**Kick-off: wireless foot pedal**

Test-bench operators, office staff and people who can't use their hands want to send one stored key stroke, click or macro with a foot. We will make a single-pedal wireless switch for them, 20,000 a year. The factory cost aim is 13 euros.

**Use**
- The user sits and taps with the toe or the ball of the foot. At the front of the tread it must switch with no more than 20 N. Nowhere may it switch with less than 8 N, so that a trailing cable doesn't set it off.
- It clicks within 3 mm of travel at the toe and moves no more than 5 mm in all.
- The tread is at least 75 mm wide under the ball of the foot. A press near its side must register too.
- On/off and pairing controls and status lights are on the pedal, clear of the sole.
- It lasts 1 million presses.
- Somebody will stand on it: 800 N on the tread, briefly, without lasting damage.
- It stays put on a smooth floor.

**Size and mass**
- At most 160 mm long, 145 mm wide and 45 mm high.
- At most 300 g without cells, because it travels in laptop bags.

**Must work with**
- Our radio module, which needs 1.8 to 3.6 V and no metal directly under its antenna.
- AAA cells (IEC LR03, up to 10.5 x 44.5 mm), as in the rest of our range. Users change them without tools and without turning the pedal over. Cells put in the wrong way round must do no harm.
- A USB-C cable for programming, and for power when it is plugged in. Plug bodies measure up to 12.35 x 6.5 mm.

**Surroundings**
- Dry rooms. Shoes bring grit, which must not stop the click.

Processes and suppliers are open. Please come back with a layout, the load path for the standing case and a verdict on each line above.

**Design reasoning**

Positions are in mm: x from the centre line, y from the toe wall, z from the floor.

**1. Two very different loads**

A tap is 8 to 20 N; a misplaced foot is 800 N. The tap must reach a small switch, and the 800 N must never do so. The treadle therefore needs its own stops, and the switch needs spare stroke beyond them.

**2. The hinge goes at the heel**

The brief allows a force ratio of 20/8 = 2.5 over the treadle. With a hinge just in front of the keys, the front of the tread lies 15 mm from the axis. Even if all 17 mm of spare length is added there, the levers are 32 and 122 mm, a ratio of 3.8. No spring can satisfy that.

With the hinge at y = 127, the front of the tread (y = 45.5) has a lever of 81.5 mm and the tip 96.8 mm, a ratio of 1.2. The axis also lies behind the last grip rib, so pressing any rib moves the treadle down.

**3. A fixed U round the treadle**

If the whole top moved, a sideways knock would reach the treadle, and the cells and port would need another carrier. I use a fixed U-shaped base. Its toe holds cells and port, and its hollow arms guard the treadle's sides.

The tread itself stands above the arms, because a sole can be wider than the 100 mm well. With the front of the tread at z = 35, its skin would lie up to 2.9 mm below the rim; the sole could rest on the arms and a tap with the ball of the foot might not click. At z = 40.2 the skin is at least 2.3 mm above the rim at rest. Pressed in the middle, it sinks 1.8 mm there before the click and so still stands 0.5 mm clear. The price is that a sideways knock can reach the top 2 to 4 mm of the treadle.

Base, cover and treadle are ABS. They weigh about 163 g together; the same walls in aluminium would weigh about 420 g, over the limit on their own. The base includes the cell trough, stops, hinge saddles and bosses, which saves a subframe and serves the cost aim.

**4. From 2.3 degrees to a click**

- The treadle swings 2.3°. A moulded finger 50.5 mm from the hinge drops 2.0 mm.
- It starts 0.6 mm above the plunger of a sealed snap-action switch and trips it after 1.3 mm. The remaining 0.7 mm is overtravel, of the 1.3 mm that the switch allows.
- A common tactile switch has only a few tenths of a millimetre of stroke, which moulding errors would use up.
- The return spring has 1.1 mm wire, 14 mm outside diameter and five active coils: about 1.4 N/mm. Compressed from 38 to 29 mm it gives 12.5 N, and 15 N at the trip point.
- Force at the front of the tread: (15 x 68 + 0.75 x 50.5)/81.5 = 13 N. At the tip it is 11 N.

**5. Stops that carry a person**

The treadle's ribs land on a 2 mm wall round the main board. Its front, at y = 69, takes the load first. With 800 N at the front of the tread it takes 800 x 81.5/58 = 1,120 N, and about 50 mm of 1.2 mm rib bears: 1,120/(50 x 1.2) = 19 MPa.

The wall ends at x = ±31, but the tread is wider. A press outside it would rock the treadle and lift the finger off the switch. A low sill therefore runs from arm to arm and catches the skirt 0.1 mm after the wall is met.

At rest, a hook on the treadle's toe bears up against a ledge in the base.

**6. A hinge pin that can't walk out**

A load on the last grip rib goes mostly to the hinge: 800 x (116 - 69)/(127 - 69) = 650 N. A 4 mm steel pin lies on two saddles that stand on the floor of the base. On each side the treadle holds it both inside and outside the saddle, so the pin bends over only about 10 mm. A foot at the front of the tread lifts the hinge instead, with 1,120 - 800 = 320 N; the base's inner walls close over the pin and hold it down.

All 800 N may fall on one saddle. Saddles 4 mm wide and treadle cheeks 1.6 mm thick would then bear 800/(4 x 4) = 50 MPa and 450/(1.6 x 4) = 70 MPa, above the roughly 42 MPa at which ABS yields. The saddles are therefore 6 mm wide and the cheeks 3 mm thick: 800/(6 x 4) = 33 MPa, and 410/(3 x 4) = 34 MPa. The 2.5 mm skirt outside the saddle takes the other 390 N, at 39 MPa. The pin bends with 410 x 4.9 = 2,000 N mm, which gives 320 MPa; bright rod of its steel yields at about 400 MPa.

The pin enters from one side. An upright 3 mm dowel crosses a groove near its end, and the bottom plate keeps the dowel in.

**7. Cells above the port**

The module's voltage calls for two AAA cells in series. Under the treadle they would need a door in the bottom, which the brief rules out. One above the other in the toe, they would raise the toe from 37 to about 47 mm, over the limit. Side by side they fit, but add about 11 mm of length. End to end across the toe they use width that is already there.

The cover lifts off the top; a notch takes a fingernail. Plastic shoulders let only a cell's nub reach the plus contact. A flat end stops 0.5 mm short of it.

**8. Keys that ride on the treadle**

Keys on the cover would put a cable on a part that comes off at each cell change. They sit instead on a facet at the treadle's toe that slopes down at 33°, with their centres about 4.5 mm below the crease, out of a flat sole's way. A key takes 2.5 N; the treadle needs about 12 N there, so a finger doesn't trip it.

**9. The port is separate from the board**

The main board lies more than 70 mm from the toe wall, so the socket gets its own bezel. A flange outside the wall takes the plug's push, and an E-clip inside takes its pull.

**10. Steel underneath**

A 0.6 mm galvanised plate closes the base and carries the feet. It weighs about 77 g, low down, which helps the pedal to stay put. At 1 mm the pedal would reach about 325 g, over the limit. A 26 mm window is there to keep steel away from the antenna.

**Making 20,000 a year**

- Base, cover, treadle: injection moulded, with 1° draft on the main walls and stiffening ribs thinner than the skin they stand on. The hinge cheeks are thicker than the skin and may leave sink marks on the tread. The saddles are solid, 6 mm thick on a 2 mm floor, and may hide voids under the pin; some of the first mouldings must be cut open there. Slides form the side holes and barbs.
- Bezel: rigid PVC moulded over the socket.
- Overlay and spacer (PET) and badge (PC): cut on steel-rule dies, which are cheap.
- Plate and cell contacts: blanked sheet steel.
- Hinge pin: turned from bright rod and zinc plated.
- Springs: coiled, stress relieved and plated.
- Boards: FR4.
- Bought: switch, domes, USB-C socket, tail clamp, E-clip, dowel, cells, six identical screws and seven identical feet.

**Assembly**

1. Fit the cell contacts, one with its spring, and bend their tags over.
2. Push in the port and slide on its clip.
3. Screw down the board with its switch, and plug in the leads.
4. Stand the return spring on its spigot.
5. Stick the keypad and badge into the treadle, clamp the keypad's tail and plug it in.
6. Hook the treadle's toe under the ledge, swing the heel down and push in the hinge pin.
7. Add dowel, plate, screws and feet.
8. Fit the cells, test, and snap on the cover.

**Check against the brief**

- Size: met, about 142.5 x 131 x 40 mm with the bezel, of 160 x 145 x 45.
- Mass: about 275 g of 300 without cells, but not yet shown with the radio module, board parts and key guard, which must be drawn and weighed.
- Force: met by calculation for a sole that clears the arms, 13 N at the front of the tread (at most 20) and 11 N at the lightest place (at least 8). Further back it rises: a flat sole with its heel on the floor needs an estimated 85 N. The buyer must say if that use counts; the heel end would then have to be lower. A soft sole that sags onto the arms is to be tested.
- Travel: stop met, 3.9 mm of 5 at the tip. The click, at 2.5 mm of 3, isn't sure: the switch's 0.2 mm tolerance makes it (1.3 + 0.2) x 96.8/50.5 = 2.9 mm, before moulding errors. The finger must be longer; the switch has 1.3 - 0.7 - 0.2 = 0.4 mm to spare.
- Tread width: met, about 84 mm (at least 75) between the rounded edges at y = 75, under the ball of the foot; the round toe is narrower.
- Press near the side: to be tested. Overtravel there falls to an estimated 0.1 mm at 25 N and 0.3 mm at 60 N. At 25 N the pressed side thus sinks 0.7 - 0.1 = 0.6 mm further than the middle, which uses up the 0.5 mm left above the arm at the click; a wide sole may rest on the arm first. The 0.1 mm is also less than the switch's tolerance. The longer finger must cure both; if a sole still rests on the arm, the tread must rise too.
- Standing load: to be tested. By calculation the hinge stays below yield with all 800 N on one saddle, but the treadle's skirt has only about 3 MPa in hand there. The floor beside the hook's window is also close to its limit. Both must be thickened before release.
- 1 million presses: to be tested. The spring sees only about 450 MPa.
- Staying put: to be tested.
- Controls clear of the sole: met for a flat sole, missed for a toe tap; a toe pointed down on the facet can reach a key. A raised guard round the keys must hold the shoe off; its height is to be tried with shoes and fingers.
- Status lights: open. The spacer has two holes for them between the keys, but the lamps must still be added.
- Cell size: met; the bay is 11 mm wide and 10.7 mm high, and two cells of 44.5 mm leave the spring 7.6 mm.
- Cell change: from above, met. Opening by hand is to be tested, since the force depends strongly on friction at the barbs. At a coefficient of 1/tan 60° = 0.58 they lock, which ABS on ABS can reach; their holding faces must be less steep.
- Reversed cells: met; they make no circuit or cancel out.
- Module supply: met by calculation, about 2.7 V from the cells after the diode that keeps USB power off them, and 3 V from a regulator on USB, within 1.8 to 3.6 V. The module drops out at about 1.05 V per cell. Diode and regulator aren't in the model yet.
- Antenna: not shown. The module must be placed with its antenna over the window, above which lies at most 14 x 22 mm of the board.
- USB-C: met; the largest plug body, 14.0 mm across its corners, fits on the bezel's 14.5 mm flat face.
- Grit: to be tested. The switch is sealed and the stop wall lies under the treadle, but the gap of about 5 mm round the treadle is open and the board is uncoated. A 0.8 mm grain on the stop wall can use up the overtravel; the gap needs a soft lip and the board a coating.
- Cost: not costed; quotes must be set against the 13 euros. The one-piece base, cheap film dies and shared screws and feet serve it.

The model that follows still has the short finger, the thin skirt and floor, the steep barbs, the open gap round the treadle, the uncoated board and the unguarded keys. It also lacks the lamps, the radio module, the diode and the regulator. All this must be put right before we release it for tooling.

design.py (build123d, millimetres) builds the pieces and their assembly, and ends with product, the parts list, where each made piece names the folder of its shop programs. Its other words: bodies: what moves as one, the first standing still; joins: how the copies of a body hold; joints: a tree, each at 0 in the pose drawn; flexible: thin and springy; stops: copies that meet at the end of a range; followers: pushed along until they touch; springs: their two ends; cables: drawn only; order: each copy with the way it comes from, and how far; show: about six seconds of the product at work; set: formed after fitting; carries: the load of its use; yearly: how many are made in a year; spec: the ratings, loads, sizes and flows of such a product; turn: leaves its place by turning. Part 1 of 2:

FILE: design.py
"""Wireless foot switch. The toe end, with the port, is at y = 0; the heel is at +y."""
from functools import cache
from math import cos, radians, sin, tan

from build123d import *


WALL, RIB, DRAFT, RIB_DRAFT, PLAY = 2, 1.2, 1, 0.5, 0.2

# Base
WIDTH, LENGTH, RIM_Z, TOP_Z = 131, 140, 2, 37
CORNER_R, EDGE_R = 14.5, 3.5
ARM_Y, ARM_SLOPE, ARM_BLEND, ARM_R = 58, 6, 60, 22
WELL_Y, WELL_R, FLARE = 76, 50, 3.5
FLOOR_Z, FLOOR_END, FLOOR_RIBS_Y = 6.6, 136, (50, 88)  # more ribs lie under the stop wall and the hinge
BOSS_D, PILOT_D, BOSS_Z, BOSS_CORE, POST_D = 6, 2.3, 14, 3.2, 3  # for 2.9 thread-forming screws

# Cover
SEAM_Y, SEAM_Z, SEAM_GAP = 23.3, 32.3, 0.1
LABEL, LABEL_Y, LABEL_R, LABEL_DEPTH, LABEL_FLANK = (41, 12), 13.5, 2.5, 1, 20
CLIP_X, CLIP_Y, CLIP_W, CLIP_T, CATCH_Z, BARB, BARB_LEAD, BARB_HOLD = 55.5, 14.5, 6, 2, 21, 1.2, 3, 60
CLIP_GAP, COVER_KEY, COVER_KEY_X = 0.4, (2, 6, 1.2), 61.7  # keys take a sideways knock off the clips
NAIL_Y, NAIL = 17, (2.5, 10, 5)  # sloping notch for a fingernail or coin

# Treadle
TREADLE_Y, TREADLE_R, TREADLE_WALL, TREADLE_EDGE = 75, 44.8, 2.5, 2.5
CREASE_Y, CREASE_Z, CREASE_R, TREAD_SLOPE, FACET_SLOPE = 45.5, 40.2, 4, 4.5, 33  # above the arms even at the click
HEEL_Y, HEEL_R = 137, 28
TOES = ((-29.5, 67, 7.5), (-16.5, 60.5, 9.5), (16.5, 60.5, 9.5), (28.5, 71, 14.5))  # x, y, diameter
TOE_H, TOE_FLANK = 1, 10
BADGE_Y, BADGE_D, BADGE_T, BADGE_DEPTH = 54.5, 14, 0.5, 0.3
GRIP_X, GRIP_Y, GRIP_PITCH, GRIP_R, GRIP_W, GRIP_H, GRIP_FLANK = -2.5, 68, 7.2, 37, 4.2, 0.9, 30
GRIP_ENDS = ((-25.5, 19.5), (-23.5, 19), (-21, 15.5), (-18, 13), (-16.5, 12), (-15, 12.5), (-12, 11.5))
GRIP_CORNER, GRIP_EDGE = 1.2, 0.9
LAST_GRIP_Y, LAST_GRIP_ENDS, LAST_GRIP_SLOPE = 116, (-7, 7), 21
SKIRT_Z, RIB_Z, RIBS_X, RIBS_Y = 11, 18, (10, 30), (49, 69, 83, 93, 108, 120)
STOP_Y, STOP_RELIEF = (RIBS_Y[1], RIBS_Y[4]), 0.5  # lower stop; its top falls away toward the heel by this angle
SILL_T, SILL_GAP = 3, 0.1  # side stops under the skirt, met just after the stop wall
HOOK_W, HOOK_T, HOOK_Y, GUSSET_X = 15, 3.2, 24.3, 6  # upper stop
LEDGE_W, LEDGE_Y = 17, (22, 27.7)

# Hinge and return spring
HINGE_Y, HINGE_Z, SWING = 127, 15, 2.3
PIN_D, PIN_L, PIN_X, PIN_CHAMFER, BORE_D = 4, 121, -64.8, 0.4, 4.2
LOCK_D, LOCK_L, LOCK_X, LOCK_OFFSET, GROOVE_D, GROOVE_W = 3, 24, -61.2, 2.8, 2.4, 3.2
SADDLE_X, SADDLE, SADDLE_Z, CHEEK_T, ARCH_X = 41.5, (6, 7), 14.5, 3, (51.5, 56)
SPRING_Y, SPRING_D, SPRING_WIRE, SPRING_COILS, SPRING_FREE, SEAT_Z = 59, 14, 1.1, 5, 38, 35.6  # 15 N when the switch trips
SPIGOT_D, SPIGOT_H = 11, 2.5

# Keypad; positions are measured on the facet, from the crease
KEYPAD_TOP, KEYPAD_TIP, KEYPAD_R, KEYPAD_CORNER = -1.3, -15.4, 38, 2.7
KEYS, KEY_D = ((-8.2, -8.5), (8.2, -8.5)), 9
LAMPS, LAMP_D = ((0, -4.4), (0, -10)), 3  # the least hole of a steel-rule die
OVERLAY_T, SPACER_T, KEY_BOARD_T = 0.15, 0.5, 0.8
DOME_D, DOME_T, DOME_TOP, DOME_WAIST = 8.4, 0.08, 2, 6.4  # as high as the spacer
VENT_D, VENT = 0.8, (22, 1.5, 0.4)  # holes under the domes, and a groove from them to the tail's slot
TAIL_X, TAIL_AT, TAIL_SLOT, TAIL_NOTCH = (-20, -18, -16, -14, -12), -5.5, (11.5, 4), 8
CLAMP = (13, 5, 3)  # takes the tail's pull off its pads

# Port
PORT_Z, BEZEL_D, BEZEL_T, BEZEL_EDGE = 13, 18.5, 2.6, 2
NECK_D, NECK_FLAT, NECK_PLAY, BEZEL_L = 12, 5.2, 0.05, 8
RING_GROOVE, RING_D, RING_T, RING_MOUTH = 10, 20, 1.2, 8.6  # DIN 6799 E-clip behind the wall
USB, USB_DEPTH, USB_SHELL, USB_TONGUE, USB_L = (8.34, 2.56), 6.2, 0.3, (6.69, 0.7), 7.4  # USB Type-C receptacle
USB_CARD, USB_PADS, USB_KEY = (8, 1, 6), (-3, -1, 1, 3), (5, 1.6)

# Cells and contacts
CELL_D, CELL_L, CELL_NUB = 10.3, 44.3, (3.7, 1.2)  # IEC LR03 (AAA); the bay takes 10.5 x 44.5
BAY_X, BAY_Y, BAY_Z, BAY_W, BAY_WALL = 49.8, 15, 22.5, 11, 1.6
SCOOP_L, SCOOP_Y, HOLD_Z = 18, 2.6, 33.2  # finger room beside each cell; the cover's rib over them
MARK, MARK_Y, MARK_INSET = (5, 1.2, 0.4), 6, 5  # plus and minus signs at the cells' ends
SLOT_T, SHOULDER_T, SHOULDER_GAP = 1, 1, 5.6  # only a cell's nub passes between the shoulders
STRIP_T, STRIP_R, CONTACT, CONTACT_R, PIP_D, PIP_H = 0.4, 0.4, (10.8, 9.5), 0.5, 4.2, 1.1
TAG_W, TAG_KNEE, TAG_L, TAG_BEND, TAG_HOLE = 3, 1.5, 6, 45, 1.5
COIL_D, COIL_WIRE, COIL_TURNS, COIL_FREE = 4.2, 0.5, 8, 11.5  # enters a recessed minus end, which is 4.3 at least

# Main board and switch
BOARD, BOARD_Y, BOARD_Z, BOARD_T, BOARD_R = (54, 30), 86, 11.6, 1.6, 2
BOARD_SCREWS, BOARD_POSTS, SCREW_HOLE = ((22.5, -10.5), (-22.5, 10.5)), ((-23, -11), (23, 12)), 3.2
SWITCH, SWITCH_AT, SWITCH_HOLE = (13.3, 5.3, 7), (0, -9.5), 1  # sealed snap-action switch, Omron D2HW pattern
TERMINALS_X, TERMINAL = (-5.08, 0, 5.08), (0.6, 0.5, 3.5)  # common, NO, NC
PLUNGER_X, PLUNGER_D, PLUNGER_L, BOOT_D, BOOT_H = -3, 1.7, 4, 4.4, 1.6
FREE_H, TRIP_H, END_H = 11.1, 10.4, 9.1  # the plunger's top over the board; it trips within 0.2 and resets within 0.25
OVERTRAVEL, FINGER = 0.7, (2.4, 5)  # at the lower stop
USB_HEADER, CELL_HEADER, TAIL_HEADER = (-3.7, 10.5), (4.8, 10.5), (-19, -8)  # JST GH, plugged from above
HEADER_PITCH, HEADER_H, LEAD_Y, LEAD_SLOT, WIRE_D = 1.25, 4, 104, (16, 4.6), 1

# Bottom plate
PLATE_T, PLATE_INSET, EAR_X, DIMPLE_D, DIMPLE_H = 0.6, 1.4, 54.8, 7.5, 1.8
TOE_SCREWS, HEEL_SCREWS = ((-38, BAY_Y), (38, BAY_Y)), ((-37, 116), (37, 116))
ANTENNA_AT, ANTENNA_WINDOW, WINDOW_R = (26, 92), 26, 9
TOE_FOOT, FOOT_D, FOOT_RIB_PITCH = (56, 14.5), 12, 8.6
FLOOR_FEET = ((-49, HINGE_Y), (49, HINGE_Y), (-20, STOP_Y[0]), (20, STOP_Y[0]), (0, 113))  # under the hinge and the stop wall

PLATE_Z, UNDER_Z, BOARD_TOP = RIM_Z + PLATE_T, FLOOR_Z - WALL, BOARD_Z + BOARD_T
CELL_Z, PIP_X = BAY_Z + CELL_D / 2, BAY_X - STRIP_T - PIP_H
CELLS_X, COIL_L = (PIP_X - 2 * CELL_L, PIP_X - CELL_L), 2 * (PIP_X - CELL_L)  # in line, the nub of one on the other
KEYPAD_T = OVERLAY_T + SPACER_T + KEY_BOARD_T
SWITCH_Y = BOARD_Y + SWITCH_AT[1]
SIDES = (-1, 1)
PLATE_SCREWS = TOE_SCREWS + HEEL_SCREWS
FEET = [*((s * TOE_FOOT[0], TOE_FOOT[1]) for s in SIDES), *FLOOR_FEET]
LOW = (Align.CENTER, Align.CENTER, Align.MIN)
HIGH = (Align.CENTER, Align.CENTER, Align.MAX)


def rise(run, angle):
    return run * tan(radians(angle))


def level(z):
    return Plane.XY.offset(z)


def tread(x, y, slope=TREAD_SLOPE):
    """The plane on the treadle's top at x, y."""
    return Plane(Location((x, y, CREASE_Z - rise(y - CREASE_Y, TREAD_SLOPE)), (-slope, 0, 0)))


FACET = tread(0, CREASE_Y, -FACET_SLOPE)
PORT = Location((0, rise(PORT_Z - RIM_Z, DRAFT), PORT_Z), (90 - DRAFT, 0, 0))
CREST_Z = CATCH_Z - rise(BARB - CLIP_GAP, 90 - BARB_HOLD)
PRESSED = Pos(0, HINGE_Y, HINGE_Z) * Rot(SWING, 0, 0) * Pos(0, -HINGE_Y, -HINGE_Z)


def creases(part, above):
    """The sharp edges of a body above a height."""
    def turn(edge):
        faces = [f for f in part.faces() if edge in f.edges()]
        return faces[0].normal_at(edge @ 0.5).get_angle(faces[-1].normal_at(edge @ 0.5))
    return [e for e in part.edges() if (e @ 0.5).Z > above and turn(e) > 20]


def plan(inset, end):
    """The base's outline, with round toe corners."""
    with BuildSketch() as s:
        with Locations((0, inset)):
            Rectangle(WIDTH - 2 * inset, end - inset, align=(Align.CENTER, Align.MIN))
        fillet(s.vertices().group_by(Axis.Y)[0], CORNER_R - inset)
    return s.sketch


def horseshoe(y, r, end):
    """A round toe about y, with sides that flare toward the heel."""
    x0, y0 = r * cos(radians(FLARE)), y - r * sin(radians(FLARE))
    x1 = x0 + rise(end - y0, FLARE)
    with BuildSketch() as s:
        with BuildLine():
            ThreePointArc((-x0, y0), (0, y - r), (x0, y0))
            Polyline((x0, y0), (x1, end), (-x1, end), (-x0, y0))
        make_face()
    return s.sketch


def blade(at, thick, z0, z1, draft=RIB_DRAFT):
    """The section of a rib or slot: thick at z0, growing with its draft toward z1."""
    half = thick / 2 + rise(abs(z1 - z0), draft)
    with BuildSketch() as s:
        corners = [(at - thick / 2, z0), (at + thick / 2, z0), (at + half, z1), (at - half, z1)]
        Polygon(*corners[::1 if z1 > z0 else -1], align=None)
    return s.sketch


@cache
def housing(inset):
    """The solid U of base and cover, or the room inside it."""
    top, end = TOP_Z - inset, LENGTH - inset
    knee, heel_z = ARM_Y - rise(inset, ARM_SLOPE / 2), top - rise(end - ARM_Y, ARM_SLOPE)
    with BuildPart() as p:
        extrude(plan(inset, LENGTH + 5).moved(Pos(0, 0, RIM_Z)), TOP_Z, taper=DRAFT)
        with BuildSketch(Plane.YZ) as side:
            Polygon((-5, 0), (end, 0), (end - rise(heel_z, DRAFT), heel_z), (knee, top), (-5, top), align=None)
            fillet(side.vertices().sort_by_distance((knee, top))[0], ARM_BLEND - inset)
            fillet(side.vertices().sort_by_distance((end, heel_z))[0], ARM_R - inset)
        extrude(amount=WIDTH, both=True, mode=Mode.INTERSECT)
        with BuildSketch(level(TOP_Z)):
            add(horseshoe(WELL_Y, WELL_R + inset, LENGTH + 5))
        extrude(amount=-TOP_Z, taper=DRAFT, mode=Mode.SUBTRACT)
        fillet(creases(p.part, RIM_Z + 1), EDGE_R - inset)
    return p.part


def cell_bay(grow):
    """The step for the cover, the trough with its finger scoops, and the cores of the toe bosses; grow: share of the wall."""
    deck, wall = grow * WALL, grow * BAY_WALL
    boss_z, boss_r = BOSS_Z - grow * (BOSS_Z - PLATE_Z - DIMPLE_H), (BOSS_CORE + grow * (BOSS_D - BOSS_CORE)) / 2
    scoops = [((x + CELL_L / 2, (SCOOP_Y + BAY_Y) / 2), SCOOP_L, BAY_Y - SCOOP_Y) for x in CELLS_X]
    with BuildPart() as p:
        with BuildSketch(Plane.YZ):
            add(blade(0, 2 * (SEAM_Y + deck), SEAM_Z - deck, TOP_Z + 1, DRAFT))
        extrude(amount=WIDTH, both=True)
        for at, length, width in (((0, BAY_Y), 2 * BAY_X, BAY_W), *scoops):
            with BuildSketch(level(BAY_Z - deck)):
                with Locations(at):
                    Rectangle(length + 2 * wall, width + 2 * wall)
            extrude(amount=SEAM_Z - BAY_Z, taper=-DRAFT)
        with Locations(*[(x, y, boss_z) for x, y in TOE_SCREWS]):
            Cone(boss_r, boss_r + rise(BAY_Z - boss_z, DRAFT), BAY_Z - boss_z, align=LOW)
    return p.part


def windows():
    """Openings in the inner wall: the ledge for the treadle's hook, and an arch over the hinge pin's inner end."""
    with BuildPart() as p:
        with BuildSketch(Plane.XZ.offset(-LEDGE_Y[0])):
            add(blade(0, LEDGE_W, SKIRT_Z + HOOK_T, RIM_Z, DRAFT))
        extrude(amount=LEDGE_Y[0] - LEDGE_Y[1])
        with BuildSketch(Plane.YZ.offset(ARCH_X[0])):
            add(blade(HINGE_Y, BORE_D, HINGE_Z, RIM_Z, DRAFT))
            with Locations((HINGE_Y, HINGE_Z)):
                Circle(BORE_D / 2)
        extrude(amount=ARCH_X[1] - ARCH_X[0])
    return p.part


def neck(play=0):
    """The bezel's neck, with a flat against turning."""
    with BuildSketch() as s:
        Circle(NECK_D / 2 + play)
        split(bisect_by=Plane.XZ.offset(-NECK_FLAT - play))
    return s.sketch


def stop_wall():
    """A wall round the board, on which the treadle's ribs land: first in front of the switch, behind it only when they sag."""
    front, back = STOP_Y
    with BuildPart() as p:
        with BuildSketch(level(FLOOR_Z)):
            with Locations((0, (front + back) / 2)):
                RectangleRounded(2 * RIBS_X[1] + WALL, back - front + WALL, 1.5 * WALL)
            offset(amount=-WALL, mode=Mode.SUBTRACT)
        extrude(amount=RIB_Z - FLOOR_Z, taper=RIB_DRAFT)
        split(bisect_by=Plane(PRESSED * Location((0, front - WALL / 2, RIB_Z), (-STOP_RELIEF, 0, 0))), keep=Keep.BOTTOM)
        with BuildSketch(Plane.XZ.offset(-front)):
            add(blade(TAIL_HEADER[0], TAIL_NOTCH, BOARD_TOP, RIB_Z, DRAFT))
        extrude(amount=WALL, both=True, mode=Mode.SUBTRACT)
    return p.part


def sill():
    """A low rib from arm to arm under the stop wall's front. It catches the skirt when the treadle is pressed at one side."""
    with BuildPart() as p:
        with BuildSketch(level(FLOOR_Z)):
            with Locations((0, STOP_Y[0])):
                Rectangle(2 * WELL_R, SILL_T)
        extrude(amount=SKIRT_Z - FLOOR_Z, taper=RIB_DRAFT)
        split(bisect_by=Plane(PRESSED * Pos(0, 0, SKIRT_Z - SILL_GAP)), keep=Keep.BOTTOM)
    return p.part

@cache
def make_base():
    keeper_x, rib_x = CLIP_X + CLIP_T / 2 + CLIP_GAP, BAY_X + BAY_WALL - RIB / 4
    with BuildPart() as room:
        add(housing(WALL))
        add(cell_bay(1), mode=Mode.SUBTRACT)
        with BuildSketch(level(PLATE_Z)):  # ribs over the toe feet
            with Locations(*[(s * (rib_x + FOOT_D), TOE_FOOT[1]) for s in SIDES]), GridLocations(0, FOOT_RIB_PITCH, 1, 2):
                Rectangle(2 * FOOT_D, RIB)
            with Locations(*[(s * (keeper_x + WALL), TOE_FOOT[1]) for s in SIDES]):
                Rectangle(RIB, FOOT_RIB_PITCH)
        extrude(amount=SEAM_Z - PLATE_Z, taper=-RIB_DRAFT, mode=Mode.SUBTRACT)
        with BuildSketch(level(CATCH_Z)):  # keepers for the cover's clips
            with Locations(*[(s * (keeper_x + BAY_WALL / 2), CLIP_Y) for s in SIDES]):
                Rectangle(BAY_WALL, FOOT_RIB_PITCH)
        extrude(amount=SEAM_Z - CATCH_Z, taper=-RIB_DRAFT, mode=Mode.SUBTRACT)
        with BuildSketch(level(PLATE_Z)):  # lug for the lock pin
            with Locations((LOCK_X - LOCK_D, HINGE_Y - LOCK_OFFSET)):
                SlotCenterToCenter(2 * LOCK_D, 2 * LOCK_D)
        extrude(amount=TOP_Z, taper=-RIB_DRAFT, mode=Mode.SUBTRACT)
    with BuildPart() as p:
        add(housing(0))
        add([room.part, cell_bay(0)], mode=Mode.SUBTRACT)
        # Ribbed floor, recessed for the plate
        with BuildSketch(level(RIM_Z)):
            add(horseshoe(WELL_Y, WELL_R + WALL / 4, FLOOR_END))
        extrude(amount=FLOOR_Z - RIM_Z, taper=DRAFT)
        with BuildSketch(level(RIM_Z)):
            add(horseshoe(WELL_Y, WELL_R - WALL / 4, FLOOR_END - WALL))
            with Locations(*[(0, y) for y in (*FLOOR_RIBS_Y, *STOP_Y, HINGE_Y)]):
                Rectangle(WIDTH, RIB, mode=Mode.SUBTRACT)
            Rectangle(2 * RIBS_X[0], LEAD_Y, align=(Align.CENTER, Align.MIN))  # channel for the leads
            with Locations(*[(s * x, 0) for s in SIDES for x in RIBS_X]):
                Rectangle(RIB, 2 * LENGTH, mode=Mode.SUBTRACT)
            with Locations(*FLOOR_FEET):  # rings back the plate over the feet
                Circle(FOOT_D / 2, mode=Mode.SUBTRACT)
                Circle(FOOT_D / 2 - WALL)
            add(horseshoe(WELL_Y, WELL_R - WALL / 4, FLOOR_END - WALL), mode=Mode.INTERSECT)
        extrude(amount=UNDER_Z - RIM_Z, mode=Mode.SUBTRACT)
        with BuildSketch(level(RIM_Z)):
            add(plate_outline(PLAY))
        extrude(amount=PLATE_T, mode=Mode.SUBTRACT)
        # Bosses, posts, stop wall, sill and spring spigot
        for z0, z1, d, places in ((PLATE_Z + DIMPLE_H, BOSS_Z, BOSS_D, HEEL_SCREWS),
                                  (PLATE_Z + PLAY, BOARD_Z, BOSS_D, [(x, BOARD_Y + y) for x, y in BOARD_SCREWS]),
                                  (FLOOR_Z, BOARD_Z, POST_D, [(x, BOARD_Y + y) for x, y in BOARD_POSTS])):
            with Locations(*[(x, y, z0) for x, y in places]):
                Cone(d / 2 + rise(z1 - z0, DRAFT), d / 2, z1 - z0, align=LOW)
        add([stop_wall(), sill()])
        with Locations((0, SPRING_Y, FLOOR_Z)):
            Cylinder(SPIGOT_D / 2, SPIGOT_H, align=LOW)
            Cylinder(SPIGOT_D / 2 - RIB, SPIGOT_H, align=LOW, mode=Mode.SUBTRACT)
        # Saddles and bores of the hinge pin and its lock pin
        with BuildSketch(level(FLOOR_Z)):
            with Locations(*[(s * SADDLE_X, HINGE_Y) for s in SIDES]):
                Rectangle(*SADDLE)
        extrude(amount=SADDLE_Z - FLOOR_Z, taper=RIB_DRAFT)
        with BuildSketch(Plane.YZ.offset(ARCH_X[0])):
            with Locations((HINGE_Y, HINGE_Z)):
                Circle(BORE_D / 2)
        extrude(amount=-WIDTH, mode=Mode.SUBTRACT)
        add(windows(), mode=Mode.SUBTRACT)
        with Locations((LOCK_X, HINGE_Y - LOCK_OFFSET, PLATE_Z)):
            Cone(LOCK_D / 2 + rise(LOCK_L, RIB_DRAFT) + PLAY / 4, LOCK_D / 2 + PLAY / 4, LOCK_L + PLAY, align=LOW, mode=Mode.SUBTRACT)
        with Locations(*[(s * COVER_KEY_X, NAIL_Y, SEAM_Z) for s in SIDES]):
            Box(*COVER_KEY, align=LOW)
        # Shoulders in front of the contacts; plus and minus signs on the deck
        with BuildSketch(level(BAY_Z)):
            with Locations((0, BAY_Y)), GridLocations(2 * (BAY_X - SLOT_T) - SHOULDER_T, (BAY_W + BAY_WALL + SHOULDER_GAP) / 2, 2, 2):
                Rectangle(SHOULDER_T, (BAY_W + BAY_WALL - SHOULDER_GAP) / 2)
        extrude(amount=SEAM_Z - BAY_Z, taper=RIB_DRAFT)
        with Locations(*[(x + MARK_INSET, MARK_Y, SEAM_Z) for x in CELLS_X]):
            Box(*MARK, align=HIGH, mode=Mode.SUBTRACT)
            with Locations(*[Location((CELL_L - 2 * MARK_INSET, 0, 0), (0, 0, turn)) for turn in (0, 90)]):
                Box(*MARK, align=HIGH, mode=Mode.SUBTRACT)
        # Holes: screws, leads and contact tags; clips; port
        with BuildSketch():
            with Locations(*PLATE_SCREWS, *[(x, BOARD_Y + y) for x, y in BOARD_SCREWS]):
                Circle(PILOT_D / 2)
            with Locations((0, LEAD_Y)):
                SlotOverall(*LEAD_SLOT)
        extrude(amount=BOSS_Z, mode=Mode.SUBTRACT)
        with Locations(*[(s * (BAY_X - SLOT_T / 2), BAY_Y, BAY_Z) for s in SIDES]):
            Box(SLOT_T, TAG_W + 2 * PLAY, WALL, align=HIGH, mode=Mode.SUBTRACT)
        with BuildSketch(level(SEAM_Z)):
            with Locations(*[(s * (keeper_x - CLIP_T / 2 - BARB), CLIP_Y) for s in SIDES]):
                Rectangle(CLIP_T + 2 * BARB, CLIP_W + CLIP_GAP)
        extrude(amount=-WALL, mode=Mode.SUBTRACT)
        with BuildSketch(Plane.XZ.offset(-NAIL_Y)):
            with Locations((-WIDTH / 2, SEAM_Z)):
                Polygon((0, 0), (0, -NAIL[2]), (NAIL[0], 0), align=None)
        extrude(amount=NAIL[1] / 2, both=True, mode=Mode.SUBTRACT)
        with BuildSketch(Plane.XZ):
            with Locations((0, PORT_Z)):
                add(neck(NECK_PLAY))
        extrude(amount=-2 * WALL, mode=Mode.SUBTRACT)
    return p.part

@cache
def make_cover():
    ceiling, face = TOP_Z - WALL, CLIP_X + CLIP_T / 2
    with BuildPart() as p:
        add(housing(0))
        add(housing(WALL), mode=Mode.SUBTRACT)
        with BuildSketch(Plane.YZ):
            add(blade(0, 2 * (SEAM_Y - SEAM_GAP - rise(TOP_Z + 1 - SEAM_Z, DRAFT)), TOP_Z + 1, SEAM_Z, DRAFT))
        extrude(amount=WIDTH, both=True, mode=Mode.INTERSECT)
        # Label recess, with the wall following it
        with BuildSketch(level(ceiling)):
            with Locations((0, LABEL_Y)):
                RectangleRounded(LABEL[0] + 2 * WALL, LABEL[1] + 2 * WALL, LABEL_R + WALL)
        extrude(amount=-LABEL_DEPTH, taper=LABEL_FLANK)
        with BuildSketch(level(TOP_Z)):
            with Locations((0, LABEL_Y)):
                RectangleRounded(*LABEL, LABEL_R)
        extrude(amount=-LABEL_DEPTH, taper=LABEL_FLANK, mode=Mode.SUBTRACT)
        # A rib under the back edge stands on the base's deck; another keeps the cells down
        for y, z in ((SEAM_Y - WALL / 2, SEAM_Z), (BAY_Y, HOLD_Z)):
            with Locations((0, y, ceiling)):
                Box(2 * BAY_X, RIB, ceiling - z, align=HIGH)
        # Two clips; their barbs lead in at 25 degrees and hold on a steep face
        with BuildSketch(level(ceiling)):
            with Locations(*[(s * CLIP_X, CLIP_Y) for s in SIDES]):
                Rectangle(CLIP_T, CLIP_W)
        extrude(amount=CREST_Z - BARB_LEAD - ceiling, taper=RIB_DRAFT)
        with BuildSketch(Plane.XZ.offset(-CLIP_Y)):
            Polygon((face - PLAY, CREST_Z - BARB_LEAD), (face + BARB, CREST_Z),
                    (face - PLAY, CREST_Z + rise(BARB + PLAY, 90 - BARB_HOLD)), align=None)
            mirror(about=Plane.YZ)
        extrude(amount=CLIP_W / 2 - PLAY, both=True)
    return p.part


@cache
def treadle_body(share):
    """The solid treadle, or the room inside it; share: how much of the wall is taken off."""
    wall, facet = share * TREADLE_WALL, share * (KEYPAD_T + WALL)
    end = HEEL_Y - wall
    heel_z = CREASE_Z - wall - rise(end - CREASE_Y, TREAD_SLOPE)
    crease_y = CREASE_Y + (facet / cos(radians(FACET_SLOPE)) - wall) / (rise(1, FACET_SLOPE) + rise(1, TREAD_SLOPE))
    crease = (crease_y, CREASE_Z - wall - rise(crease_y - CREASE_Y, TREAD_SLOPE))
    with BuildPart() as p:
        with BuildSketch(level(SKIRT_Z)):
            add(horseshoe(TREADLE_Y, TREADLE_R - wall, LENGTH))
        extrude(amount=TOP_Z, taper=DRAFT)
        with BuildSketch(Plane.YZ) as side:
            Polygon((HOOK_Y, 0), (end, 0), (end - rise(heel_z, DRAFT), heel_z), crease,
                    (HOOK_Y, crease[1] - rise(crease_y - HOOK_Y, FACET_SLOPE)), align=None)
            fillet(side.vertices().sort_by_distance(crease)[0], CREASE_R)
            fillet(side.vertices().sort_by_distance((end, heel_z))[0], HEEL_R - wall)
        extrude(amount=WIDTH, both=True, mode=Mode.INTERSECT)
        fillet(creases(p.part, SKIRT_Z + 1), TREADLE_EDGE - share * WALL * 0.75)
    return p.part


def keypad_outline(grow=0):
    with BuildSketch() as s:
        with Locations((0, KEYPAD_TIP + KEYPAD_R)):
            Circle(KEYPAD_R + grow)
        split(bisect_by=Plane.XZ.offset(-KEYPAD_TOP - grow))
        fillet(s.vertices(), KEYPAD_CORNER + grow)
    return s.sketch


def toe(d):
    """One raised disc of the footprint."""
    with BuildPart() as p:
        Cone(d / 2 + rise(TOE_H, TOE_FLANK), d / 2 - rise(TOE_H, TOE_FLANK), 2 * TOE_H)
        fillet(p.edges().sort_by(Axis.Z)[-1], GRIP_EDGE)
    return p.part


def grip(ends):
    """One curved rib of the footprint, its front at the origin."""
    with BuildPart() as p:
        for z in (-1.5 * GRIP_H, GRIP_H):
            grow = -rise(z, GRIP_FLANK)
            with BuildSketch(level(z)) as s:
                with Locations((GRIP_X, GRIP_R)):
                    Circle(GRIP_R + grow)
                    Circle(GRIP_R - GRIP_W - grow, mode=Mode.SUBTRACT)
                with Locations((sum(ends) / 2, 0)):
                    Rectangle(ends[1] - ends[0] + 2 * grow, GRIP_R, mode=Mode.INTERSECT)
                fillet(s.vertices(), GRIP_CORNER + grow)
        loft(ruled=True)
        fillet(p.faces().sort_by(Axis.Z)[-1].edges(), GRIP_EDGE)
    return p.part


def finger():
    """A blade whose flat end presses the switch's plunger."""
    z = BOARD_TOP + TRIP_H - OVERTRAVEL + rise(HINGE_Y - SWITCH_Y, SWING)
    with BuildPart() as p:
        with BuildSketch(level(z)):
            with Locations((SWITCH_AT[0] + PLUNGER_X, SWITCH_Y)):
                Rectangle(*FINGER)
        extrude(amount=CREASE_Z - z, taper=-RIB_DRAFT)
    return p.part


@cache
def make_treadle():
    cheek_x = SADDLE_X - SADDLE[0] / 2 - 2 * PLAY - CHEEK_T / 2
    with BuildPart() as room:
        add(treadle_body(1))
        for x, y, d in TOES:  # the wall follows the discs
            add(toe(d - WALL).moved(tread(x, y).offset(-TREADLE_WALL).location))
        with BuildSketch(Plane.YZ):  # cross ribs
            add([blade(y, RIB, RIB_Z, CREASE_Z) for y in RIBS_Y])
        extrude(amount=WIDTH, both=True, mode=Mode.SUBTRACT)
        with BuildSketch(Plane.XZ.offset(-RIBS_Y[0])):  # long ribs
            add([blade(s * x, RIB, RIB_Z, CREASE_Z) for s in SIDES for x in RIBS_X])
        extrude(amount=-LENGTH, mode=Mode.SUBTRACT)
        with BuildSketch(Plane.XZ.offset(-RIBS_Y[0])):  # gussets behind the hook
            add([blade(s * GUSSET_X, RIB, SKIRT_Z, CREASE_Z) for s in SIDES])
        extrude(amount=RIBS_Y[0], mode=Mode.SUBTRACT)
        with BuildSketch(level(SKIRT_Z)):  # hinge cheeks, inside the saddles
            with Locations(*[(s * cheek_x, RIBS_Y[-1]) for s in SIDES]):
                Rectangle(CHEEK_T, LENGTH, align=(Align.CENTER, Align.MIN))
        extrude(amount=TOP_Z, taper=-RIB_DRAFT, mode=Mode.SUBTRACT)
        with Locations((0, SPRING_Y, SEAT_Z)):  # spring seat and spigot
            Cylinder(SPRING_D / 2, SPIGOT_H, align=LOW, mode=Mode.SUBTRACT)
            Cone(SPIGOT_D / 2 - RIB / 4, SPIGOT_D / 2, SPIGOT_H, align=HIGH, mode=Mode.SUBTRACT)
        add(finger(), mode=Mode.SUBTRACT)
    with BuildPart() as p:
        add(treadle_body(0))
        add(room.part, mode=Mode.SUBTRACT)
        with BuildSketch(tread(0, SPRING_Y).offset(-TREADLE_WALL)):
            Circle(SPIGOT_D / 2 - RIB - PLAY)
        extrude(amount=2 * SPIGOT_H, dir=(0, 0, -1), mode=Mode.SUBTRACT)
        with Locations((0, HOOK_Y, SKIRT_Z)):
            Box(HOOK_W, TREADLE_Y - TREADLE_R + WALL - HOOK_Y, HOOK_T, align=(Align.CENTER, Align.MIN, Align.MIN))
        with Locations(Location((0, HINGE_Y, HINGE_Z), (0, 90, 0))):
            Cylinder(BORE_D / 2, WIDTH, mode=Mode.SUBTRACT)
        # Footprint
        for x, y, d in TOES:
            add(toe(d).moved(tread(x, y).location))
        for i, ends in enumerate(GRIP_ENDS):
            add(grip(ends).moved(tread(0, GRIP_Y + i * GRIP_PITCH).location))
        add(grip(LAST_GRIP_ENDS).moved(tread(0, LAST_GRIP_Y, LAST_GRIP_SLOPE).location))
        with BuildSketch(tread(0, BADGE_Y).offset(-BADGE_DEPTH)):
            Circle(BADGE_D / 2 + PLAY)
        extrude(amount=1, dir=(0, 0, 1), mode=Mode.SUBTRACT)
        # Keypad pocket, vent groove and the slot for the tail, all drawn along the pull
        lean = rise(KEYPAD_T / 2, FACET_SLOPE)
        with BuildSketch(FACET.offset(-KEYPAD_T)):
            with Locations((0, -lean)):
                add(keypad_outline(PLAY + lean))
        extrude(amount=3 * KEYPAD_T, dir=(0, 0, 1), mode=Mode.SUBTRACT)
        with BuildSketch(FACET.offset(-KEYPAD_T)):
            with Locations((0, TAIL_AT)):
                Rectangle(*VENT[:2])
        extrude(amount=VENT[2], dir=(0, 0, -1), mode=Mode.SUBTRACT)
        with BuildSketch(FACET.offset(-KEYPAD_T)):
            with Locations((TAIL_X[2], TAIL_AT)):
                SlotOverall(*TAIL_SLOT)
        extrude(amount=2 * WALL, dir=(0, 0, -1), mode=Mode.SUBTRACT)
    return p.part


def make_badge():
    with BuildPart() as p:
        Cylinder(BADGE_D / 2, BADGE_T, align=LOW)
    return p.part


def make_overlay():
    """One unbroken, translucent film: it seals the keypad, and the lamps shine through it."""
    # Flat over the keys, as a steel-rule die leaves it
    with BuildPart() as p:
        extrude(keypad_outline(), OVERLAY_T)
    return p.part


def make_spacer():
    with BuildPart() as p:
        extrude(keypad_outline(), SPACER_T)
        with Locations(*KEYS):
            Hole(KEY_D / 2)
        with Locations(*LAMPS):
            Hole(LAMP_D / 2)
    return p.part


def make_key_board():
    with BuildPart() as p:
        extrude(keypad_outline(), KEY_BOARD_T)
        with Locations(*[(x, TAIL_AT) for x, _ in KEYS]):
            Hole(VENT_D / 2)
    return p.part


def make_dome():
    """A snap dome on four legs; its crown sticks under the overlay."""
    with BuildPart() as p:
        with BuildSketch(Plane.XZ):
            with BuildLine():
                for z, r in ((SPACER_T, DOME_D / 2), (SPACER_T - DOME_T, DOME_D / 2 - 4 * DOME_T)):
                    Line((0, z), (DOME_TOP / 2, z))
                    TangentArc((DOME_TOP / 2, z), (r, 0), tangent=(1, 0))
                Line((0, SPACER_T), (0, z))
                Line((DOME_D / 2, 0), (r, 0))
            make_face()
        revolve(axis=Axis.Z)
        with PolarLocations(DOME_WAIST, 4):
            Hole(DOME_WAIST / 2)
    return p.part


def make_tail_clamp():
    with BuildPart() as p:
        Box(*CLAMP, align=LOW)
        with Locations((0, 0, CLAMP[2] / 2)):
            Box(TAIL_X[-1] - TAIL_X[0] + WIRE_D, CLAMP[1], WIRE_D, mode=Mode.SUBTRACT)
    return p.part


def usb_body():
    """The socket's outside: shell and solder card. The mouth is toward +z."""
    with BuildPart() as p:
        with BuildSketch(level(BEZEL_T)):
            SlotOverall(USB[0] + 2 * USB_SHELL, USB[1] + 2 * USB_SHELL)
        extrude(amount=-USB_L)
        with Locations((0, 0, BEZEL_T - USB_L)):
            Box(*USB_CARD, align=HIGH)
        with BuildSketch(Plane.XZ):  # the bezel flows through this slot and holds the socket against the plug's pull
            with Locations((0, BEZEL_T - USB_L - USB_KEY[1])):
                SlotOverall(*USB_KEY)
        extrude(amount=USB_CARD[1], both=True, mode=Mode.SUBTRACT)
    return p.part


def make_usb_socket():
    with BuildPart() as p:
        add(usb_body())
        with BuildSketch(level(BEZEL_T)):
            SlotOverall(*USB)
        extrude(amount=-USB_DEPTH, mode=Mode.SUBTRACT)
        with Locations((0, 0, BEZEL_T - USB_DEPTH)):
            Box(*USB_TONGUE, USB_DEPTH - 1, align=LOW)
    return p.part


def parted(z0, z1):
    """A slab between two levels of the bezel, with draft to both sides of its parting line."""
    lean = rise(BEZEL_D, RIB_DRAFT)
    with BuildPart() as p:
        with BuildSketch(Plane.YZ):
            Polygon((0, z0), (BEZEL_D, z0 + lean), (BEZEL_D, z1 - lean), (0, z1), (-BEZEL_D, z1 - lean), (-BEZEL_D, z0 + lean), align=None)
        extrude(amount=BEZEL_D, both=True)
    return p.part


def make_bezel():
    """A round-edged flange and a grooved neck; their flat faces take the draft."""
    with BuildPart() as p:
        Cylinder(BEZEL_D / 2, 2 * (BEZEL_T + NECK_PLAY))
        fillet(p.edges().sort_by(Axis.Z)[-1], BEZEL_EDGE)
        add(parted(0, BEZEL_T), mode=Mode.INTERSECT)
        extrude(neck(), BEZEL_L + WALL, both=True)
        add(parted(-BEZEL_L, BEZEL_T), mode=Mode.INTERSECT)
        with BuildSketch(level(-WALL)):  # groove for the E-clip
            Circle(NECK_D)
            Circle(RING_GROOVE / 2, mode=Mode.SUBTRACT)
        extrude(amount=-RING_T - NECK_PLAY, mode=Mode.SUBTRACT)
        add(usb_body(), mode=Mode.SUBTRACT)
    return p.part


def make_port_clip():
    with BuildPart() as p:
        with BuildSketch():
            Circle(RING_D / 2)
            Circle(RING_GROOVE / 2, mode=Mode.SUBTRACT)
            Rectangle(RING_D, RING_MOUTH, align=(Align.MIN, Align.CENTER), mode=Mode.SUBTRACT)
        extrude(amount=RING_T)
    return p.part


def tag(bend):
    """The place of the hole in a contact's solder tag."""
    return Location((0, -CELL_D / 2 - TAG_KNEE, STRIP_T / 2), (-bend, 0, 0)) * Pos(0, TAG_W / 2 - TAG_L)

def make_contact(bend=TAG_BEND):
    """A plate with a pip toward the cell, at +z. Its tag is bent over under the trough, which keeps it in."""
    root, knee = Vector(-CELL_D / 2, STRIP_T / 2), Vector(-CELL_D / 2 - TAG_KNEE, STRIP_T / 2)
    tip = knee - Vector(TAG_L, 0).rotate(Axis.Z, -bend)
    with BuildPart() as p:
        with BuildSketch():
            with Locations((0, -CELL_D / 2)):
                RectangleRounded(*CONTACT, CONTACT_R, align=(Align.CENTER, Align.MIN))
        extrude(amount=STRIP_T)
        for z, mode in ((STRIP_T, Mode.ADD), (0, Mode.SUBTRACT)):
            with Locations((0, 0, z)):
                Cone(PIP_D / 2 + PIP_H, PIP_D / 2, PIP_H, align=LOW, mode=mode)
        with BuildSketch(Plane.YZ):
            with BuildLine():
                FilletPolyline(root, knee, tip, radius=STRIP_R + STRIP_T / 2) if bend else Line(root, tip)
            trace(line_width=STRIP_T)
        extrude(amount=TAG_W / 2, both=True)
        with Locations(tag(bend)):
            Cylinder(TAG_HOLE / 2, STRIP_T, mode=Mode.SUBTRACT)
    return p.part


def make_cell_spring():
    with BuildPart() as p:
        Cylinder(COIL_D / 2, COIL_L, align=LOW)
        Hole(COIL_D / 2 - COIL_WIRE)
    return p.part


def make_cell():
    with BuildPart() as p:
        Cylinder(CELL_D / 2, CELL_L - CELL_NUB[1], align=LOW)
        chamfer(p.edges().filter_by(GeomType.CIRCLE), 0.4)
        Cylinder(CELL_NUB[0] / 2, CELL_L, align=LOW)
    return p.part


def make_main_board():
    with BuildPart() as p:
        with BuildSketch():
            RectangleRounded(*BOARD, BOARD_R)
        extrude(amount=BOARD_T)
        with Locations(*BOARD_SCREWS):
            Hole(SCREW_HOLE / 2)
        with Locations(SWITCH_AT), Locations(*[(x, 0) for x in TERMINALS_X]):
            Hole(SWITCH_HOLE / 2)
    return p.part


def make_switch():
    with BuildPart() as p:
        Box(*SWITCH, align=LOW)
        with Locations(*[(x, 0) for x in TERMINALS_X]):
            Box(*TERMINAL, align=HIGH)
        with Locations((PLUNGER_X, 0, SWITCH[2])):
            Cone(BOOT_D / 2, BOOT_D / 3, BOOT_H, align=LOW)
            Hole(PLUNGER_D / 2 + PLAY / 4, PLUNGER_L)
    return p.part


def make_plunger():
    with BuildPart() as p:
        Cylinder(PLUNGER_D / 2, PLUNGER_L, align=HIGH)
        fillet(p.edges().sort_by(Axis.Z)[-1], PLUNGER_D / 3)
    return p.part


def make_hinge_pin():
    with BuildPart() as p:
        Cylinder(PIN_D / 2, PIN_L, align=LOW)
        chamfer(p.edges().filter_by(GeomType.CIRCLE), PIN_CHAMFER)
        with BuildSketch(Plane.XZ):
            with Locations((GROOVE_D / 2, LOCK_X - PIN_X)):
                Rectangle(PIN_D, GROOVE_W, align=(Align.MIN, Align.CENTER))
        revolve(axis=Axis.Z, mode=Mode.SUBTRACT)
    return p.part


def make_lock_pin():
    with BuildPart() as p:
        Cylinder(LOCK_D / 2, LOCK_L, align=LOW)
        chamfer(p.edges().filter_by(GeomType.CIRCLE), 0.3)
    return p.part


def make_spring():
    with BuildPart() as p:
        Cylinder(SPRING_D / 2, SEAT_Z - FLOOR_Z, align=LOW)
        Hole(SPRING_D / 2 - SPRING_WIRE)
    return p.part


def plate_outline(play=0):
    """It follows the rim; two ears close the hollow arms."""
    with BuildSketch() as s:
        add(plan(PLATE_INSET - play, LENGTH - PLATE_INSET + play))
        with Locations((0, FLOOR_END - WALL - PLAY + play)):
            Rectangle(2 * (EAR_X - play), LENGTH, align=(Align.CENTER, Align.MIN), mode=Mode.SUBTRACT)
        fillet(s.vertices().filter_by_position(Axis.Y, HINGE_Y, LENGTH), WALL)
    return s.sketch


def make_plate():
    with BuildPart() as p:
        with BuildSketch():
            add(plate_outline())
            with Locations(ANTENNA_AT):
                RectangleRounded(ANTENNA_WINDOW, ANTENNA_WINDOW, WINDOW_R, mode=Mode.SUBTRACT)
        extrude(amount=PLATE_T)
        for z, mode in ((PLATE_T, Mode.ADD), (0, Mode.SUBTRACT)):  # dimples for the screw heads
            with Locations(*[(x, y, z) for x, y in PLATE_SCREWS]):
                Cone(DIMPLE_D / 2 + DIMPLE_H, DIMPLE_D / 2, DIMPLE_H, align=LOW, mode=mode)
        with Locations(*PLATE_SCREWS):
            Hole(SCREW_HOLE / 2)
    return p.part


def make_screw():
    """Pan-head thread-forming screw 2.9 x 9.5"""
    with BuildPart() as p:
        with BuildSketch(Plane.XZ):
            Polygon((0, -9.5), (0.3, -9.5), (1.45, -7.2), (1.45, 0), (2.75, 0), (2.75, 1.4), (1.8, 2.4), (0, 2.4), align=None)
        revolve(axis=Axis.Z)
    return p.part


def make_foot():
    with BuildPart() as p:
        Cone(FOOT_D / 2 - 0.95, FOOT_D / 2, RIM_Z, align=HIGH)
    return p.part


KEY_BOARD = FACET.offset(-KEYPAD_T).location
TAIL_CLAMP = Location((TAIL_X[2], RIBS_Y[0] - RIB / 2, RIB_Z), (90 + RIB_DRAFT, 0, 0)) * Pos(0, CLAMP[1] / 2)
PLUNGER_AT = (SWITCH_AT[0] + PLUNGER_X, SWITCH_Y, BOARD_TOP + FREE_H)
CONTACTS = [Plane((s * BAY_X, BAY_Y, CELL_Z), x_dir=(0, -s, 0), z_dir=(-s, 0, 0)).location for s in SIDES]

if __name__ == "__main__":
    screw, cell, contact, dome, foot = make_screw(), make_cell(), make_contact(), make_dome(), make_foot()
    assembly = Compound(children=[
        Location() * make_base(),  # Base-1
        Location() * make_cover(),  # Cover-1
        Location() * make_treadle(),  # Treadle-1
        tread(0, BADGE_Y).offset(-BADGE_DEPTH).location * make_badge(),  # Badge-1
        KEY_BOARD * make_key_board(),  # Keypad board-1
        KEY_BOARD * Pos(0, 0, KEY_BOARD_T) * make_spacer(),  # Keypad spacer-1
        *[KEY_BOARD * Pos(x, y, KEY_BOARD_T) * dome for x, y in KEYS],  # Key dome
        FACET.offset(-OVERLAY_T).location * make_overlay(),  # Keypad overlay-1
        TAIL_CLAMP * make_tail_clamp(),  # Tail clamp-1
        PORT * make_bezel(),  # Port bezel-1
        PORT * make_usb_socket(),  # USB socket-1
        PORT * Location((0, 0, -WALL - RING_T), (0, 0, 90)) * make_port_clip(),  # Port clip-1
        *[place * contact for place in CONTACTS],  # Cell contact
        Location((-PIP_X, BAY_Y, CELL_Z), (0, 90, 0)) * make_cell_spring(),  # Cell spring-1
        *[Location((x, BAY_Y, CELL_Z), (0, 90, 0)) * cell for x in CELLS_X],  # Cell
        Pos(0, BOARD_Y, BOARD_Z) * make_main_board(),  # Main board-1
        Pos(SWITCH_AT[0], SWITCH_Y, BOARD_TOP) * make_switch(),  # Switch-1
        Pos(PLUNGER_AT) * make_plunger(),  # Switch plunger-1
        Pos(0, SPRING_Y, FLOOR_Z) * make_spring(),  # Return spring-1
        Location((PIN_X, HINGE_Y, HINGE_Z), (0, 90, 0)) * make_hinge_pin(),  # Hinge pin-1
        Pos(LOCK_X, HINGE_Y - LOCK_OFFSET, PLATE_Z) * make_lock_pin(),  # Lock pin-1
        Pos(0, 0, RIM_Z) * make_plate(),  # Bottom plate-1
        *[Pos(x, BOARD_Y + y, BOARD_TOP) * screw for x, y in BOARD_SCREWS],  # Screw
        *[Location((x, y, RIM_Z + DIMPLE_H), (180, 0, 0)) * screw for x, y in PLATE_SCREWS],  # Screw
        *[Pos(x, y, RIM_Z) * foot for x, y in FEET],  # Foot
    ])

BLUE, YELLOW = "#0a7fd2 plastic", "#f8df68 plastic"
MICRO_SWITCH = "sealed long-stroke snap-action switch (D2HW pattern) with pin plunger and board pins, 0.75 N, 12 V 0.1 A"
UP, DOWN, HEELWARD, TOEWARD = [0, 0, 1], [0, 0, -1], [0, 1, 0], [0, -1, 0]
OFF_FACET, OFF_PORT = list(FACET.z_dir), list(Plane(PORT).z_dir)
RUBBERS = [f"Foot-{i + 1}" for i in range(len(FEET))]
CHANNEL_Z, HEADER_Z, ARCH_Z = (PLATE_Z + UNDER_Z) / 2, BOARD_TOP + HEADER_H, BOARD_TOP + 10


def on(place, *point):
    return list((place * Pos(*point)).position)


def pins(header, count):
    """Where the wires enter a header of the main board."""
    return [[header[0] + (i - (count - 1) / 2) * HEADER_PITCH, BOARD_Y + header[1], HEADER_Z] for i in range(count)]


def lead(start, pin, colour):
    """A wire from the toe, under the floor, up behind the main board and over into its header."""
    x, y, _ = pin
    route = [*start, ([x, LEDGE_Y[1], CHANNEL_Z], HEELWARD), ([x, LEAD_Y - 3, CHANNEL_Z], HEELWARD), ([x, LEAD_Y, FLOOR_Z], UP),
             ([x, LEAD_Y, ARCH_Z - 4], UP), ([x, (y + LEAD_Y) / 2, ARCH_Z], TOEWARD), (pin, DOWN)]
    return {"d": WIRE_D, "finish": f"{colour} plastic", "through": [["frame", *point] for point in route]}


def tail(pad, pin):
    """One core of the keypad's tail. Its slack loop lets it be plugged in while the treadle stands on its toe."""
    x, y, _ = pin
    loop = [([(pad + x) / 2, RIBS_Y[0] + 2, FLOOR_Z + 3], HEELWARD), ([x, SPRING_Y - 4, RIB_Z], UP), ([x, SPRING_Y, ARCH_Z + 3], HEELWARD),
            ([x, SPRING_Y + 4, RIB_Z + 2], DOWN), ([x, STOP_Y[0], BOARD_TOP + WIRE_D], HEELWARD), ([x, y - 6, RIB_Z], UP),
            ([x, y - 3, ARCH_Z], HEELWARD), (pin, DOWN)]
    return {"d": WIRE_D, "finish": "grey plastic", "through": [
        ["treadle", on(KEY_BOARD, pad, TAIL_AT, 0), DOWN],
        *[["treadle", on(TAIL_CLAMP, pad - TAIL_X[2], s * CLAMP[1] / 2, CLAMP[2] / 2), DOWN] for s in (1, -1)],
        *[["frame", *point] for point in loop]]}


product = {
    "name": "Wireless foot switch",
    "yearly": 20000,
    "pieces": {
        "Base": {"folder": "base", "material": "ABS", "finish": BLUE},
        "Cover": {"folder": "cover", "material": "ABS", "finish": BLUE},
        "Treadle": {"folder": "treadle", "material": "ABS", "finish": YELLOW},
        "Badge": {"folder": "badge", "material": "PC", "finish": YELLOW},
        "Keypad overlay": {"folder": "overlay", "material": "PET", "finish": "#35b8dc clear", "flexible": True},
        "Keypad spacer": {"folder": "spacer", "material": "PET", "finish": "#35b8dc plastic"},
        "Keypad board": {"folder": "key_board", "material": "FR4", "finish": "blue plastic"},
        "Main board": {"folder": "main_board", "material": "FR4", "finish": "green plastic"},
        "Port bezel": {"folder": "bezel", "material": "PVC", "finish": "black plastic"},
        "Cell contact": {"folder": "contact", "material": "steel DC01", "finish": "nickel", "set": True},
        "Cell spring": {"folder": "cell_spring", "material": "spring steel", "finish": "nickel"},
        "Return spring": {"folder": "spring", "material": "spring steel", "finish": "zinc steel"},
        "Hinge pin": {"folder": "hinge_pin", "material": "free-cutting steel 11SMnPb30", "finish": "zinc steel"},
        "Bottom plate": {"folder": "plate", "material": "galvanised steel DX51D", "finish": "zinc steel"},
        "USB socket": {"bought": "USB-C socket for overmoulding, on a four-pad solder card with 5.1 k CC resistors", "material": "stainless steel 304", "finish": "nickel", "grams": 1},
        "Switch": {"bought": MICRO_SWITCH, "material": "PBT-GF30", "finish": "black plastic", "grams": 0.7},
        "Switch plunger": {"bought": MICRO_SWITCH, "material": "acetal (POM)", "finish": "white plastic", "grams": 0.02},
        "Key dome": {"bought": "four-leg snap dome switch 8.4 mm, 2.5 N", "material": "stainless spring steel 301", "finish": "stainless steel", "grams": 0.03},
        "Tail clamp": {"bought": "self-adhesive flat cable clamp 13 mm", "material": "PA6", "finish": "white plastic", "grams": 0.2},
        "Cell": {"bought": "CELL AAA"},
        "Port clip": {"bought": f"DIN6799 {RING_GROOVE}"},
        "Lock pin": {"bought": f"ISO2338 {LOCK_D}x{LOCK_L}"},
        "Screw": {"bought": "TAPPING 2.9x9.5"},
        "Foot": {"bought": f"FOOT {FOOT_D}x{RIM_Z}"},
    },
